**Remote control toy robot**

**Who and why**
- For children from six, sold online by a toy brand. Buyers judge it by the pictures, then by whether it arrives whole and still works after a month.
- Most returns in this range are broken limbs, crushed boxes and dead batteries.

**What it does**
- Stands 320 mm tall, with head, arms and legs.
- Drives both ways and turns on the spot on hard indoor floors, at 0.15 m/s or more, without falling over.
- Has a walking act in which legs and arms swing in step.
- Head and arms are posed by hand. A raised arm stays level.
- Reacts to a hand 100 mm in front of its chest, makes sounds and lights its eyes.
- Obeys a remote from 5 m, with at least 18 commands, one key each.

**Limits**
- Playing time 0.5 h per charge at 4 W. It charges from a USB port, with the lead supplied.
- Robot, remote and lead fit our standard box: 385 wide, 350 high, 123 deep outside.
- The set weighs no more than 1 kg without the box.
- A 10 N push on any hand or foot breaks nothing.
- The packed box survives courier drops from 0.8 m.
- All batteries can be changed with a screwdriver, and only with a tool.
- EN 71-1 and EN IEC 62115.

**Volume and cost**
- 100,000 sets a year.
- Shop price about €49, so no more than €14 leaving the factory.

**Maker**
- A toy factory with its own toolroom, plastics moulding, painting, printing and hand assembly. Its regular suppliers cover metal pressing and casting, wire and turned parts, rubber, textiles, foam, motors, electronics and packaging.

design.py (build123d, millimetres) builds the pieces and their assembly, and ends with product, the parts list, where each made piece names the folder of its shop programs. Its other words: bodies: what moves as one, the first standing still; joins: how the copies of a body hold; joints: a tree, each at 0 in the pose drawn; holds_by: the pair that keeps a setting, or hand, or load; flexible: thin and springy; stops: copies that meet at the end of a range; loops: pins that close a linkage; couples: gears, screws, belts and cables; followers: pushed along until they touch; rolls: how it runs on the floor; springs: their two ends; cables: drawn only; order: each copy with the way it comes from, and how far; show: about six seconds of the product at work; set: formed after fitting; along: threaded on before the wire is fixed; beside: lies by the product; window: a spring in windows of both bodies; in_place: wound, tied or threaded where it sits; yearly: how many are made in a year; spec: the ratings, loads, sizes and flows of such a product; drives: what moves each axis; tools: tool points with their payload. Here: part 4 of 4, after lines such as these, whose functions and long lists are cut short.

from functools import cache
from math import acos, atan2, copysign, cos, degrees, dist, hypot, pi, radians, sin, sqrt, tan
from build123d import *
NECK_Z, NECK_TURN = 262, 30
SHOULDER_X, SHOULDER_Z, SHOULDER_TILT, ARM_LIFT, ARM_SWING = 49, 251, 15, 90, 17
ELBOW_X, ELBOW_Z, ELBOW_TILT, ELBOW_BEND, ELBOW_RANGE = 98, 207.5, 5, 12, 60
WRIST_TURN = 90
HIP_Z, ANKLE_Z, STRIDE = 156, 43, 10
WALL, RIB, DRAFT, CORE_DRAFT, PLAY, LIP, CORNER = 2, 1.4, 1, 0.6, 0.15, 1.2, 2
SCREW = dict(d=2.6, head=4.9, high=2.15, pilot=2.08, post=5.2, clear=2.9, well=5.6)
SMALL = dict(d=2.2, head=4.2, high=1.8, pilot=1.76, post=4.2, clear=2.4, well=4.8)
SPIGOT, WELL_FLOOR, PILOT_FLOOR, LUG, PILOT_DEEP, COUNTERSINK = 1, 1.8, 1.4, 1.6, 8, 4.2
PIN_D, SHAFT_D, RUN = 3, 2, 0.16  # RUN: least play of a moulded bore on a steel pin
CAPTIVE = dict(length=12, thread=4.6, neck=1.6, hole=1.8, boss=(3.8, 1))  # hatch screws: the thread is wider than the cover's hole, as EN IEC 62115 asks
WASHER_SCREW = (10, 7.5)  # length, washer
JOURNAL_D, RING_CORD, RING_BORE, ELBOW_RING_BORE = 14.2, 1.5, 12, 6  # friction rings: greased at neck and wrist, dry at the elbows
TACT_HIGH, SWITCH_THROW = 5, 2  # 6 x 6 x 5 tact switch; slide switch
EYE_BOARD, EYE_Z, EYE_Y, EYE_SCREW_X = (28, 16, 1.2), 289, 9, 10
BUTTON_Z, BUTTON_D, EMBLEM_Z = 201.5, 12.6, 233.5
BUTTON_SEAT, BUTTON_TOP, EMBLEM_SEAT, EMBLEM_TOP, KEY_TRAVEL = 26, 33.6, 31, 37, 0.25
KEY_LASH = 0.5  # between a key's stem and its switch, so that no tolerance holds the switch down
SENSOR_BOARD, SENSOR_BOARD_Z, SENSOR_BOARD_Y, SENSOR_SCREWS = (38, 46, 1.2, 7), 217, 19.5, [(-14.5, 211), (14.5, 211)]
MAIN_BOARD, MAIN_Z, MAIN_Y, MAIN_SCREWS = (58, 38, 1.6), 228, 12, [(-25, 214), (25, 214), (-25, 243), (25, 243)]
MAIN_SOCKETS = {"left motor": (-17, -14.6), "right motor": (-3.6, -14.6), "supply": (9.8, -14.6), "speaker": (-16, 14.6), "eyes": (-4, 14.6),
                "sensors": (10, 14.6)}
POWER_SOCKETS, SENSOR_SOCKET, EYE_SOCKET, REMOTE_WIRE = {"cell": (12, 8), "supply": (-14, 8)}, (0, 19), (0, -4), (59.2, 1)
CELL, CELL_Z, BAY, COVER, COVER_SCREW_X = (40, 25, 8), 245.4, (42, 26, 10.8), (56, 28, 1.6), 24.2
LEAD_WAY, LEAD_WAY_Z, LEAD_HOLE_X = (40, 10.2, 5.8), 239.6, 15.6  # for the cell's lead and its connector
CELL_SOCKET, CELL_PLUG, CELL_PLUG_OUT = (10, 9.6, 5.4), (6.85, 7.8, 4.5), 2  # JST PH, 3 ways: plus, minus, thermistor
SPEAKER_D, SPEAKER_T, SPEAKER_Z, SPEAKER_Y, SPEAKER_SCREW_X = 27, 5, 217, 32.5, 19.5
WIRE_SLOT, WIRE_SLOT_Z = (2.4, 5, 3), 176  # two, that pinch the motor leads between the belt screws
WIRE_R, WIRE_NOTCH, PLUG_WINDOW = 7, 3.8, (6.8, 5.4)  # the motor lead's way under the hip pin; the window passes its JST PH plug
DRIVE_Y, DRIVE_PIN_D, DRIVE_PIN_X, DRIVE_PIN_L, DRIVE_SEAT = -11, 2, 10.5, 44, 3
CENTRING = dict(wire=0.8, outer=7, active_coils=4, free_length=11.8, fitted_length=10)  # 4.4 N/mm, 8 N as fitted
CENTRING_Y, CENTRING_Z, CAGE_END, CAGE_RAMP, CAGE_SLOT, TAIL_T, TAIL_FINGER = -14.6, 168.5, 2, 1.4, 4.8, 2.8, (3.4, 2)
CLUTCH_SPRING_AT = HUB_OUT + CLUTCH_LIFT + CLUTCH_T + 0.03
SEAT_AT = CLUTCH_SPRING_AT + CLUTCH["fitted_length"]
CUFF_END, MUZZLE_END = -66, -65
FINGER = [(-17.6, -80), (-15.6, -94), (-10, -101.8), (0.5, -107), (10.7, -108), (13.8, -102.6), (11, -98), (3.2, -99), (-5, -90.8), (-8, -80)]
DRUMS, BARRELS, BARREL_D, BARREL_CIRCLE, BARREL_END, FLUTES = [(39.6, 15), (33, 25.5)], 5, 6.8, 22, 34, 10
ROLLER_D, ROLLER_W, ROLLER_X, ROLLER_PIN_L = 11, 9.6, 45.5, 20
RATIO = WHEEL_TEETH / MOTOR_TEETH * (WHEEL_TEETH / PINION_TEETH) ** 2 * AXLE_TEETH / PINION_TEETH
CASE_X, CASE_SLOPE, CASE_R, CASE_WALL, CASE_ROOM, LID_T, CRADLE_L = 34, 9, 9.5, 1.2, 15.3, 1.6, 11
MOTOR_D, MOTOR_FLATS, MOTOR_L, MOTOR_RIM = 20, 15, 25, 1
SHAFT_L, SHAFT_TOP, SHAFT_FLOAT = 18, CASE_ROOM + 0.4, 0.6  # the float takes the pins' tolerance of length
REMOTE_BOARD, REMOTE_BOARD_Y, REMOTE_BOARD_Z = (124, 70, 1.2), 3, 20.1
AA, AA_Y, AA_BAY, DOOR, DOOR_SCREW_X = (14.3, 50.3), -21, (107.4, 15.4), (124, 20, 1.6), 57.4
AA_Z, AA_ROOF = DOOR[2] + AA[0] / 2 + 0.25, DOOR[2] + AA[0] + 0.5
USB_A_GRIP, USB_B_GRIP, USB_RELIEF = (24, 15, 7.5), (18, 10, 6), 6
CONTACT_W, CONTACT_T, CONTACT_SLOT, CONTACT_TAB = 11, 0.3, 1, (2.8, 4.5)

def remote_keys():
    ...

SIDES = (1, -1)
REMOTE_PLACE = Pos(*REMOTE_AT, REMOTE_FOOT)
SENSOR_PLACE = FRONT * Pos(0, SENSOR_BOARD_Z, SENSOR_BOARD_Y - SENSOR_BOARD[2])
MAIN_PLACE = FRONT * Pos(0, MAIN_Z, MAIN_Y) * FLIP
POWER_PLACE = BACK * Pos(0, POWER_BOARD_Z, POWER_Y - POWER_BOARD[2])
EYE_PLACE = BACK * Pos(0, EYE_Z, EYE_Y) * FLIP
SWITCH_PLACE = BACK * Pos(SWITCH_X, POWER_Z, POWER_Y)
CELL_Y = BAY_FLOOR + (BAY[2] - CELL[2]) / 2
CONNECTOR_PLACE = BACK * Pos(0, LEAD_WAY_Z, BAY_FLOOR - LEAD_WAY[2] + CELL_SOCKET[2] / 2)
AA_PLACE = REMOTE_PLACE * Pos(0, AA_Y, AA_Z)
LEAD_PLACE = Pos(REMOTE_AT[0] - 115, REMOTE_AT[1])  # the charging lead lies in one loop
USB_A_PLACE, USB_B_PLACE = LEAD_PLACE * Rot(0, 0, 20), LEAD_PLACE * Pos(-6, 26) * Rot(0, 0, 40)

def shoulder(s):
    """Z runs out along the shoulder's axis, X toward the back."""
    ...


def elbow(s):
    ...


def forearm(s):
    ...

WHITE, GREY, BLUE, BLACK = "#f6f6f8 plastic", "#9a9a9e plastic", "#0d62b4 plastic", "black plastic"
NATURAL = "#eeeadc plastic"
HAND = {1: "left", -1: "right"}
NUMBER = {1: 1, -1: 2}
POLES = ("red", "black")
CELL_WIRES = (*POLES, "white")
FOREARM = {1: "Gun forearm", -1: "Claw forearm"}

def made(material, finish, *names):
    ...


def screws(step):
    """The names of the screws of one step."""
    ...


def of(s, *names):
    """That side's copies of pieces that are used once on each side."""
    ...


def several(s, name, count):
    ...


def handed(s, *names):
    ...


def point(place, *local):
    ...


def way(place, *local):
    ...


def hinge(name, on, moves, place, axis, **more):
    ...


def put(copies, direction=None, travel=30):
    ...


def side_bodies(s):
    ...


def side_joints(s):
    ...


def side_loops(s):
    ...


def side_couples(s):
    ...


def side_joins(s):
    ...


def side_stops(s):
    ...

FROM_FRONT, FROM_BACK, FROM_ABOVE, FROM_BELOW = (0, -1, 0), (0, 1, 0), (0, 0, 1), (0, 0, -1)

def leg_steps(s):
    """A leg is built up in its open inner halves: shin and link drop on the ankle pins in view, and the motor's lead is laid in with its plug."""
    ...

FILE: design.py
def arm_steps(s):
    n, out, ahead, behind = HAND[s], way(shoulder(s), 0, 0, 1), way(forearm(s), 0, 0, 1), way(forearm(s), 0, 0, -1)
    return [{"group": f"{n} hub", "steps": [put(of(s, "Shoulder hub")), put(of(s, "Clutch ring"), out, 20), put(of(s, "Clutch spring"), out, 15),
                                            put(of(s, "Spring seat"), out, 12), put(screws(("hub", s)), out, 12)]},
            {"group": f"{n} arm", "steps": [put(handed(s, "upper arm front")), put(f"@{n} hub", FROM_BACK), put(handed(s, "upper arm back"), FROM_BACK),
                                            put(screws(("upper arm", s)), FROM_BACK), put(handed(s, "cap front"), FROM_FRONT),
                                            put(handed(s, "cap back"), FROM_BACK), put(screws(("cap", s)), FROM_BACK, 40),
                                            *[put(ring, way(elbow(s), t, 0, 0), 6) for ring, t in zip(several(s, "Elbow ring", 2), SIDES)],
                                            put(f"{FOREARM[s]} front-1", ahead), put("Barrels-1" if s > 0 else "@claw", behind),
                                            put(f"{FOREARM[s]} back-1", behind, 45), put(screws(("forearm", s)), behind, 50)]}]


def main_socket(name):
    return point(MAIN_PLACE, *MAIN_SOCKETS[name], MAIN_BOARD[2])


def loom(d, pitch, colours, *way_points, row=(1, 0, 0), last_row=None):
    """Wires side by side along (point, direction[, body]); row: the way that they lie at the start. They twist evenly to last_row, their socket's."""
    across, before, rows = Vector(row), Vector(way_points[0][1]).normalized(), []
    for at, direction, *body in way_points:
        heading = Vector(direction).normalized()
        across, before = across - (before + heading) * (across.dot(heading) / (1 + before.dot(heading))), heading
        rows.append((body[0] if body else "torso", Vector(at), across, list(direction)))
    twist = across.get_signed_angle(Vector(last_row), before) / (len(rows) - 1) if last_row else 0
    rows = [(body, at, side.rotate(Axis((0, 0, 0), direction), k * twist), direction) for k, (body, at, side, direction) in enumerate(rows)]
    offsets = [pitch * (k - (len(colours) - 1) / 2) for k in range(len(colours))]
    return [{"d": d, "finish": f"{colour} rubber", "through": [[body, [round(v, 2) for v in at + side * offset], direction]
                                                               for body, at, side, direction in rows]}
            for colour, offset in zip(colours, offsets)]


def motor_leads(s):
    """From the main board through the waist's slot, the hip plate's notch, thigh and shin to the motor's terminals, slack at hip and ankle."""
    leg, foot, x, y = f"{HAND[s]} leg", f"{HAND[s]} foot", s * (WIRE_SLOT[0] + RIB) / 2, LUG + 1.2
    return loom(1.1, 1.2, POLES, (main_socket(f"{HAND[s]} motor"), (0, 1, 0)), ((7 + s * 7, 4, 203), (0, 0, -1)), ((x, y, WIRE_SLOT_Z + 5), (0, 0, -1)),
                ((x, y, WIRE_SLOT_Z - 5), (0, 0, -1)), ((s * 7, 6, 157), (s, 0, -1.5)), ((s * 24, 0, HIP_Z - WIRE_R), (s, 0, 0)),
                ((s * 36, 0, HIP_Z - WIRE_R), (s, 0, 0), leg),
                ((s * 47, 4, 135), (0, 0, -1), leg), ((s * 47, 6, 88), (0, 0, -1), leg), ((s * 58, -6, 58), (0, 0, -1), leg),
                ((s * 76, -12, 33), (s * 0.5, -0.3, -0.8), foot), ((s * 81, -18, 22), (0, -0.7, -0.7), foot),
                ((s * (CASE_X + CASE_ROOM + CASE_WALL + MOTOR_L), -23, 18.5), (-s, 0, 0), foot))


def tapping(d, length, head=0):
    return [{"male": True, "d": d, "pitch": -round(0.45 * d, 2), "from": [0, 0, -head], "to": [0, 0, -length]}]


def steel(name, d, length):
    return {name: {"bought": f"ISO2338 {d}x{length}"}}


PILLS = [f"Key pill-{k + 1}" for k in range(len(remote_keys()))]
OPTICS = ["Infrared emitter-1", "Infrared emitter-2", "Infrared receiver-1"]
product = {
    "name": "G-MAN remote-controlled toy robot",
    "yearly": 100000,
    "pieces": {
        **made("ABS", WHITE, "Chest", "Back", "Pelvis front", "Pelvis back", "Head front", "Head back", "Cell cover", "Remote top", "Remote bottom",
               "Remote door", *[f"{a} {b}" for a in ("Left cap", "Right cap", *FOREARM.values()) for b in ("front", "back")],
               *[f"{a} {b} {c}" for a in ("Left", "Right") for b in ("thigh", "shin", "foot") for c in ("outer", "inner")]),
        **made("ABS", GREY, "Collar", "Waist", "Ear", "Remote panel", *[f"{a} upper arm {b}" for a in ("Left", "Right") for b in ("front", "back")]),
        **made("ABS", BLUE, "Left trim", "Right trim", "Power button", "Emblem key", "Thigh insert", "Claw front", "Claw back", "Barrels"),
        **made("ABS", BLACK, "Sensor holder"),
        "Speaker clamp": {"folder": "speaker_clamp", "material": "ABS", "finish": BLACK, "flexible": True},
        **made("PC", "#16141a plastic", "Visor"),
        **made("acetal (POM)", NATURAL, "Shoulder hub", "Rocker", "Arm rod", "Leg link", "Hip plate", "Roller", "Cluster gear", "Gear case", "Gear lid",
               "Wheel"),
        **made("PA6", NATURAL, "Clutch ring", "Spring seat", "Axle gear", "Motor pinion"),
        **made("TPE", "dark grey rubber", "Tyre"),
        **made("silicone", "white rubber", "Key mat"),
        **made("foam", "black rubber", "Cell pad"),
        **made("spring steel", "steel", "Clutch spring", "Centring spring"),
        **made("alloy steel 42CrMo4", "nickel", "Drive pin"),
        **made("cold-heading steel C10C", "nickel", "Axle"),
        **made("bolt steel 23MnB4", "nickel", "Hip pin", "Ankle pin"),
        **made("FR4", "green plastic", "Main board", "Power board", "Eye board", "Remote board"), **made("FR4", BLACK, "Sensor board"),
        **steel("Roller pin", SHAFT_D, ROLLER_PIN_L), **steel("Gear shaft", SHAFT_D, SHAFT_L),
        "Screw": {"bought": "TAPPING 2.6x8"}, "Long screw": {"bought": "TAPPING 2.6x12"},
        "Small screw": {"bought": "TAPPING 2.2x8"},
        "Hatch screw": {"bought": "captive countersunk screw for plastics 2.2 x 12, waisted, blunt", "material": "steel", "finish": "zinc steel",
                        "threads": tapping(SMALL["d"], CAPTIVE["length"], CAPTIVE["length"] - CAPTIVE["thread"])},
        "Washer-head screw": {"bought": "washer-head screw for plastics 2.6 x 10", "material": "steel", "finish": "zinc steel",
                              "threads": tapping(SCREW["d"], WASHER_SCREW[0])},
        "Key pill": {"bought": "conductive carbon pill for key mats 3 x 0.5, under 100 ohm", "material": "silicone", "finish": "black rubber"},
        "Friction ring": {"bought": f"ORING {RING_BORE}x{RING_CORD}"}, "Elbow ring": {"bought": f"ORING {ELBOW_RING_BORE}x{RING_CORD}"},
        "Motor": {"bought": "130 brushed DC motor 3.7 V 2 W, 9000 rpm, knurled shaft, 100 nF capacitor", "material": "steel", "finish": "zinc steel",
                  "grams": 16},
        "Motor shaft": {"bought": "130 brushed DC motor 3.7 V 2 W, 9000 rpm, knurled shaft, 100 nF capacitor", "material": "steel", "finish": "steel",
                        "grams": 0.8},
        "Cell": {"bought": "lithium polymer cell 802540, 3.7 V 800 mAh, with protection circuit and 10k NTC thermistor", "finish": "aluminium", "grams": 16},
        **{n: {"bought": "JST PH 3-way in-line connector, 2 A", "finish": "white plastic", "grams": 0.2} for n in ("Cell socket", "Cell plug")},
        "Speaker": {"bought": "speaker 27 mm, 8 ohm 0.5 W", "finish": BLACK, "grams": 4},
        "Infrared emitter": {"bought": "infrared LED 5 mm, 940 nm, 100 mA, on a spacer", "finish": BLACK, "grams": 0.35},
        "Remote emitter": {"bought": "infrared LED 5 mm, 940 nm, 100 mA, legs formed", "finish": BLACK, "grams": 0.3},
        "Infrared receiver": {"bought": "infrared receiver TSOP38238, 38 kHz, 3 V, leads formed, on a spacer", "finish": BLACK, "grams": 0.45},
        "Tact switch": {"bought": "tact switch 6 x 6 x 5, 50 mA", "finish": BLACK, "grams": 0.2},
        "Tact plunger": {"bought": "tact switch 6 x 6 x 5, 50 mA", "finish": BLACK, "grams": 0.05},
        "Slide switch": {"bought": "slide switch SS12D07, SPDT, 50 V 0.5 A, with detent", "finish": "steel", "grams": 0.4},
        "Switch knob": {"bought": "slide switch SS12D07, SPDT, 50 V 0.5 A, with detent", "finish": BLACK, "grams": 0.05},
        "AA cell": {"bought": "CELL AA"},
        "Plus contact": {"bought": "AA battery contact plate with barbs and solder tab", "material": "steel", "finish": "nickel", "grams": 0.45, "set": True},
        "Minus spring": {"bought": "AA battery contact plate with conical spring, 10 free, barbs and solder tab", "material": "spring steel",
                         "finish": "nickel", "grams": 0.6, "flexible": True, "set": True},
        "USB-A plug": {"bought": "USB charging lead, A plug", "finish": BLACK, "grams": 7},
        "Micro-USB plug": {"bought": "USB charging lead, micro-B plug", "finish": BLACK, "grams": 4},
    },
    "bodies": {
        "torso": ["Chest-1"],
        "head": ["Head front-1", "Head back-1", "Visor-1", "Ear-1", "Ear-2", "Eye board-1", "Friction ring-1", *screws("head"), *screws("eye board")],
        "claw": ["Claw front-1", "Claw back-1", "Friction ring-2", *screws("claw")],
        "rocker": ["Rocker-1", *screws("rods")],
        "power button": ["Power button-1"], "emblem key": ["Emblem key-1"], "power plunger": ["Tact plunger-1"], "emblem plunger": ["Tact plunger-2"],
        "switch": ["Switch knob-1"],
        **side_bodies(1), **side_bodies(-1),
    },
    "joins": [
        *[[n, "Chest-1", "glue"] for n in ("Left trim-1", "Right trim-1", "Collar-1")], ["Visor-1", "Head front-1", "glue"],
        ["Cell pad-1", "Cell cover-1", "glue"], ["Cell pad-2", "Cell-1", "glue"],
        *[[n, "Sensor board-1", "solder"] for n in ("Tact switch-1", "Tact switch-2", *OPTICS)], ["Slide switch-1", "Power board-1", "solder"],
        ["Remote emitter-1", "Remote board-1", "solder"], *[["Key mat-1", pill, "overmould"] for pill in PILLS],
        *side_joins(1), *side_joins(-1),
    ],
    "joints": [
        hinge("neck", "torso", "head", Pos(0, 0, NECK_Z - 1), (0, 0, 1), range=[-NECK_TURN, NECK_TURN], holds_by=["Friction ring-1", "Chest-1"]),
        hinge("rocker", "torso", "rocker", Pos(0, DRIVE_Y, HIP_Z), (0, 1, 0), range=[-9, 9]),
        *side_joints(1), *side_joints(-1),
        hinge("wrist", "right forearm", "claw", forearm(-1) * Pos(0, CUFF_END + 1), (0, 1, 0), range=[-WRIST_TURN, WRIST_TURN],
              holds_by=["Friction ring-2", "Claw forearm front-1"]),
        *[{"name": n, "type": "slide", "on": "torso", "moves": n, "at": [0, -SENSOR_BOARD_Y - TACT_HIGH, z], "axis": [0, 1, 0],
           "range": [0, KEY_TRAVEL + lash], "holds_by": "hand"}
          for z, names in ((BUTTON_Z, ("power button", "power plunger")), (EMBLEM_Z, ("emblem key", "emblem plunger")))
          for n, lash in zip(names, (KEY_LASH, 0))],
        {"name": "switch", "type": "slide", "on": "torso", "moves": "switch", "at": point(SWITCH_PLACE, 0, 0, 3), "axis": [1, 0, 0],
         "range": [0, SWITCH_THROW], "holds_by": ["Switch knob-1", "Slide switch-1"]},
    ],
    "stops": [
        *[{"joint": "neck", "at": a, "between": ["Head back-1", "Back-1"]} for a in (-NECK_TURN, NECK_TURN)],
        {"joint": "wrist", "at": WRIST_TURN, "between": ["Claw front-1", "Claw forearm front-1"]},
        {"joint": "wrist", "at": -WRIST_TURN, "between": ["Claw back-1", "Claw forearm back-1"]},
        *side_stops(1), *side_stops(-1),
    ],
    "loops": [*side_loops(1), *side_loops(-1)],
    "couples": [*side_couples(1), *side_couples(-1)],
    "followers": [
        *[{"joint": f"{HAND[s]} clutch", "between": of(s, "Clutch ring", "Shoulder hub"), "toward": -1} for s in SIDES],
        {"joint": "power plunger", "between": ["Tact plunger-1", "Power button-1"], "toward": -1},
        {"joint": "emblem plunger", "between": ["Tact plunger-2", "Emblem key-1"], "toward": -1},
    ],
    "springs": [
        *[{"copy": f"Clutch spring-{NUMBER[s]}", "from": [f"{HAND[s]} clutch", point(shoulder(s), 0, 0, CLUTCH_SPRING_AT)],
           "to": [f"{HAND[s]} hub", point(shoulder(s), 0, 0, SEAT_AT)]} for s in SIDES],
        {"copy": "Centring spring-1", "from": ["rocker", [-CENTRING["fitted_length"] / 2, CENTRING_Y, CENTRING_Z]],
         "to": ["torso", [CENTRING["fitted_length"] / 2, CENTRING_Y, CENTRING_Z]], "window": True},
    ],
    # 0.8 mN m at 9000 rpm and 2.6 mN m stalled, through 58.8 : 1 and four stages of 90%
    "drives": [{"joint": f"{HAND[s]} wheel", "by": of(s, "Motor", "Motor shaft"), "rated": 0.03, "peak": 0.1, "speed": round(9000 * 6 / RATIO)} for s in SIDES],
    "tools": [{"on": "Claw front-1", "at": point(forearm(-1), *FINGER[4], 0), "payload_kg": 0},  # the claw is rigid and lifts nothing
              {"on": "Barrels-1", "at": point(forearm(1), 0, MUZZLE_END - BARREL_END, 0), "payload_kg": 0}],
    "rolls": {"along": [0, -1, 0], "wheels": [*[[f"{HAND[s]} wheel", *of(s, "Tyre")] for s in SIDES],
                                              *[[f"{HAND[s]} {end} roller", roller] for s in SIDES
                                                for end, roller in zip(("toe", "heel"), several(s, "Roller", 2))]]},
    # Rails
    #   VBUS   5 V, 0.3 A, from the micro-USB socket to the charger, on the power board; it charges only with the slide switch at off
    #   VBAT   3.7 V, 1.1 A running and 2 A with both motors stalled, as the cell sags: from the cell's connector through the resettable fuse
    #          and the main transistors, which the slide switch works, then by the supply leads to the main board
    #   +3V3   3.3 V, 0.1 A, from the main board's regulator: controller, sound memory, sensor board
    #   remote 3 V, 0.1 A in pulses, from two AA cells by the two contact wires
    # Loads and inputs
    #   left and right motor, 0.45 A running, 1.2 A stalled: two transistor bridges of 4 A, by two pairs of motor leads. Each has a shunt,
    #     by which the controller sees a stall and cuts it after 0.5 s, and a resettable fuse of its own (holds 0.5 A, trips at 1 A)
    #   the cell's thermistor: the charger's temperature input (0 to 45 C), by the third wire of the cell's lead
    #   speaker, 8 ohm: a pulsed transistor with its diode, by the speaker leads
    #   two eye LEDs: a transistor, by the neck leads
    #   two infrared emitters (a transistor each), the receiver, power button and emblem key: controller pins, by the seven-way sensor loom
    #   stop: the slide switch cuts all but the charger; the remote's stop key ends any move, and the motors coast
    # Supply and speaker leads are over 110 long, so that they are plugged with the back lying open beside the chest; their loops fold behind the main board.
    "cables": [
        *motor_leads(1), *motor_leads(-1),
        *loom(1.2, 2, CELL_WIRES, ((CELL[0] / 2 - 1.5, CELL_Y, LEAD_WAY_Z), (0, -1, 0)), (point(CONNECTOR_PLACE, -CELL_PLUG_OUT, 0, 0), (-1, 0, 0)),
              row=(0, 0, 1)),
        *loom(1.2, 2, CELL_WIRES, (point(CONNECTOR_PLACE, CELL_SOCKET[0], 0, 0), (-1, 0, 0)), ((-LEAD_HOLE_X, 17, LEAD_WAY_Z), (0, -1, 0)),
              ((-10, 11, LEAD_WAY_Z - 1), (1, 0, 0)), ((-4, 11, 229), (0, 0, -1)), ((-11, 6, 216), (0, 0, -1)),
              (point(POWER_PLACE, *POWER_SOCKETS["cell"], 0), (0, 1, 0)), row=(0, 0, 1), last_row=(-1, 0, 0)),
        *loom(1.2, 2, POLES, (point(POWER_PLACE, *POWER_SOCKETS["supply"], 0), (0, -1, 0)), ((20, 5, 215), (0.6, 0, 1)), ((24, 3, 227), (0, 0, 1)),
              ((14, 2, 235), (-1, 0, 0)), ((-14, 2, 235), (-1, 0, 0)), ((-23, 2, 226), (0, 0, -1)), ((-15, 2, 216), (1, 0, -0.4)),
              (main_socket("supply"), (0, -1, 0)), last_row=(-1, 0, 0)),
        *loom(0.8, 1.25, ("yellow", "white"), ((8, SPEAKER_Y - 3, SPEAKER_Z - 6), (0, -1, 0)), ((8, 22.5, 217), (0, -0.2, 1)), ((8, 15, 224), (0, -1, 0)),
              ((15, 8, 222), (1, 0, 0)), ((24, 7, 232), (0, 0, 1)), ((17, 9, 243), (-1, 0, 0.5)), ((9, 10, 250), (0, 0, 1)), ((16, 8, 256), (1, 0, 0)),
              ((24, 5, 250), (0, 0, -1)), (main_socket("speaker"), (0, -1, 0)), last_row=(-1, 0, 0)),
        *loom(0.8, 1.25, ("black", "red", "orange", "yellow", "green", "blue", "white"), (point(SENSOR_PLACE, *SENSOR_SOCKET, -1), (0, 0, 1)),
              ((-4, -15, 247), (0, 0.3, 1)), ((-8, -6, 252), (0, 1, 0)), ((-10, 3, 247), (0, 0, -1)), (main_socket("sensors"), (0, -1, 0))),
        *loom(0.8, 1.25, ("blue", "white"), (main_socket("eyes"), (0, 1, 0)), ((0, 1.5, 252), (0, 0, 1)), ((0, 0, 268), (0, 0, 1), "head"),
              ((0, -6, 279), (0, 0, 1), "head"), (point(EYE_PLACE, *EYE_SOCKET, EYE_BOARD[2]), (0, 1, 0), "head"), last_row=(-1, 0, 0)),
        *[wire for s, colour in zip(SIDES, POLES)
          for wire in loom(1, 0, [colour], (point(AA_PLACE, s * (AA_BAY[0] / 2 - 3), 0, AA_ROOF - AA_Z + RIB + CONTACT_T + 0.5), (0, 1, 0)),
                           (point(AA_PLACE, s * 51, 10, 9.4), (0, 1, -0.2)), (point(AA_PLACE, s * 55, 19, 5), (s * 0.6, 1, 0)),
                           (point(REMOTE_PLACE, s * REMOTE_WIRE[0], REMOTE_BOARD_Y + REMOTE_WIRE[1], REMOTE_BOARD_Z), (0, 0, 1)))],
        *loom(3, 0, ["black"], (point(USB_A_PLACE, -USB_A_GRIP[0] - USB_RELIEF, 0, USB_A_GRIP[2] / 2), way(USB_A_PLACE, -1, 0, 0)),
              *[(point(LEAD_PLACE, x, y, 1.6), (u, v, 0)) for x, y, u, v in ((-83, -22, -1, 0.2), (-100, 3, 0.2, 1), (-58, 8, 1, -0.3))],
              (point(USB_B_PLACE, -USB_B_GRIP[0] - USB_RELIEF, 0, USB_B_GRIP[2] / 2), way(USB_B_PLACE, 1, 0, 0))),
    ],
    "order": [
        {"group": "claw", "steps": [put("Claw front-1"), put("Claw back-1", way(forearm(-1), 0, 0, -1)), put(screws("claw"), way(forearm(-1), 0, 0, -1)),
                                    {"put": ["Friction ring-2"], "in_place": "opened"}]},
        *leg_steps(1), *leg_steps(-1), *arm_steps(1), *arm_steps(-1),
        {"group": "legs", "steps": [put("@left leg"), put("Hip pin-1", (-1, 0, 0), 50), put("@right leg", (-1, 0, 0), 50)]},
        {"group": "face", "steps": [put("Head front-1"), put("Visor-1", FROM_BACK, 35)]},
        {"group": "head", "steps": [put("Head back-1"), put("Eye board-1", FROM_FRONT), put(screws("eye board"), FROM_FRONT),
                                    put(["Ear-1", "Ear-2"], FROM_FRONT), put("@face", FROM_FRONT), put(screws("head"), FROM_BACK, 40),
                                    {"put": ["Friction ring-1"], "in_place": "opened"}]},
        {"group": "sensors", "steps": [put("Sensor board-1"), put(OPTICS, FROM_FRONT, 10),
                                       *[put([f"Tact switch-{k}", f"Tact plunger-{k}"], FROM_FRONT, 10) for k in (1, 2)]]},
        {"group": "power", "steps": [put("Power board-1"), put(["Slide switch-1", "Switch knob-1"], FROM_BACK, 10)]},
        {"group": "back", "steps": [put("Back-1"), put("Speaker-1", FROM_FRONT, 40), put("Speaker clamp-1", FROM_FRONT, 40),
                                    put(screws("speaker"), FROM_FRONT, 40), put("@power", FROM_FRONT, 35), put(screws("power board"), FROM_FRONT)]},
        {"group": "pelvis", "steps": [put("Pelvis front-1"), put("Centring spring-1", FROM_BACK, 25)]},
        {"group": "keys", "steps": [put("Key mat-1"), put(PILLS, FROM_BELOW, 3)]},  # they come out of the mould as one
        {"group": "door", "steps": [put("Remote door-1"), put(screws("door"), FROM_BELOW, 14)]},
        {"group": "cell", "steps": [put("Cell-1"), put("Cell pad-2", FROM_FRONT, 10)]},
        {"group": "cover", "steps": [put("Cell cover-1"), put("Cell pad-1", FROM_FRONT, 10), put(screws("cell cover"), FROM_BACK, 14)]},
        {"group": "encoder", "steps": [put("Remote board-1"), put("Remote emitter-1", FROM_BELOW, 10)]},
        {"group": "remote base", "steps": [put("Remote bottom-1"), put(["Plus contact-1", "Minus spring-1"], FROM_BELOW, 22)]},
        {"group": "remote", "steps": [put("Remote top-1"), *[put(n, FROM_BELOW, 15) for n in ("Remote panel-1", "@keys", "@encoder", "@remote base")],
                                      put(screws("remote"), FROM_BELOW), put("AA cell-1", FROM_BELOW, 20), put("AA cell-2", FROM_BELOW, 20),
                                      put("@door", FROM_BELOW, 15)]},
        put("Chest-1"), put(["Left trim-1", "Right trim-1", "Collar-1"], FROM_FRONT, 12), put(["Power button-1", "Emblem key-1"], FROM_BACK, 40),
        put("Sensor holder-1", FROM_BACK, 40),
        put("@sensors", FROM_BACK), put(screws("sensor board"), FROM_BACK), put("Main board-1", FROM_BACK), put(screws("main board"), FROM_BACK),
        put("Waist-1", FROM_BACK, 40), put("@pelvis", FROM_FRONT), put("Rocker-1", FROM_BACK), put("@legs", FROM_BACK, 60),
        put("@left arm", FROM_BACK, 40), put("@right arm", FROM_BACK, 40), put("@head", FROM_BACK, 40),
        put(["Waist-2", "Arm rod-1", "Arm rod-2"], FROM_BACK),  # the rods hang in the waist's opening as it goes on
        put(screws("rods"), FROM_BACK), put("Pelvis back-1", FROM_BACK), put(screws("belt") + screws("crotch"), FROM_BACK),
        put("@back", FROM_BACK, 40), put(screws("waist") + screws("neck"), FROM_BACK, 40),
        put(["Cell socket-1", "Cell plug-1"], FROM_BACK, 20), put("@cell", FROM_BACK, 15), put("@cover", FROM_BACK, 15),
        put("@remote", FROM_ABOVE), put(["USB-A plug-1", "Micro-USB plug-1"], FROM_ABOVE),
    ],
    "beside": ["Remote bottom-1"],
    "show": [  # it shuffles and glides by its motors; neck, arms and wrist are posed by hand
        {"light": True, "seconds": 0.3},
        {"move": {"left hip": -STRIDE, "roll": 20}, "seconds": 0.7},
        {"move": {"left hip": STRIDE, "roll": 50}, "seconds": 1},
        {"move": {"left hip": 0, "roll": 0, "neck": NECK_TURN}, "seconds": 1},
        {"move": {"left shoulder": 60, "left elbow": 20, "right shoulder": 30, "right elbow": 45, "wrist": WRIST_TURN, "neck": -NECK_TURN}, "seconds": 1.5},
        {"move": {"left shoulder": ARM_LIFT, "left elbow": -ELBOW_BEND, "wrist": -WRIST_TURN, "neck": 0, "roll": -80}, "seconds": 1.5},
    ],
    "spec": {"grams": 770, "size": [None, None, 320], "volts": 3.7, "watts": 4, "run_hours": 0.5},
}
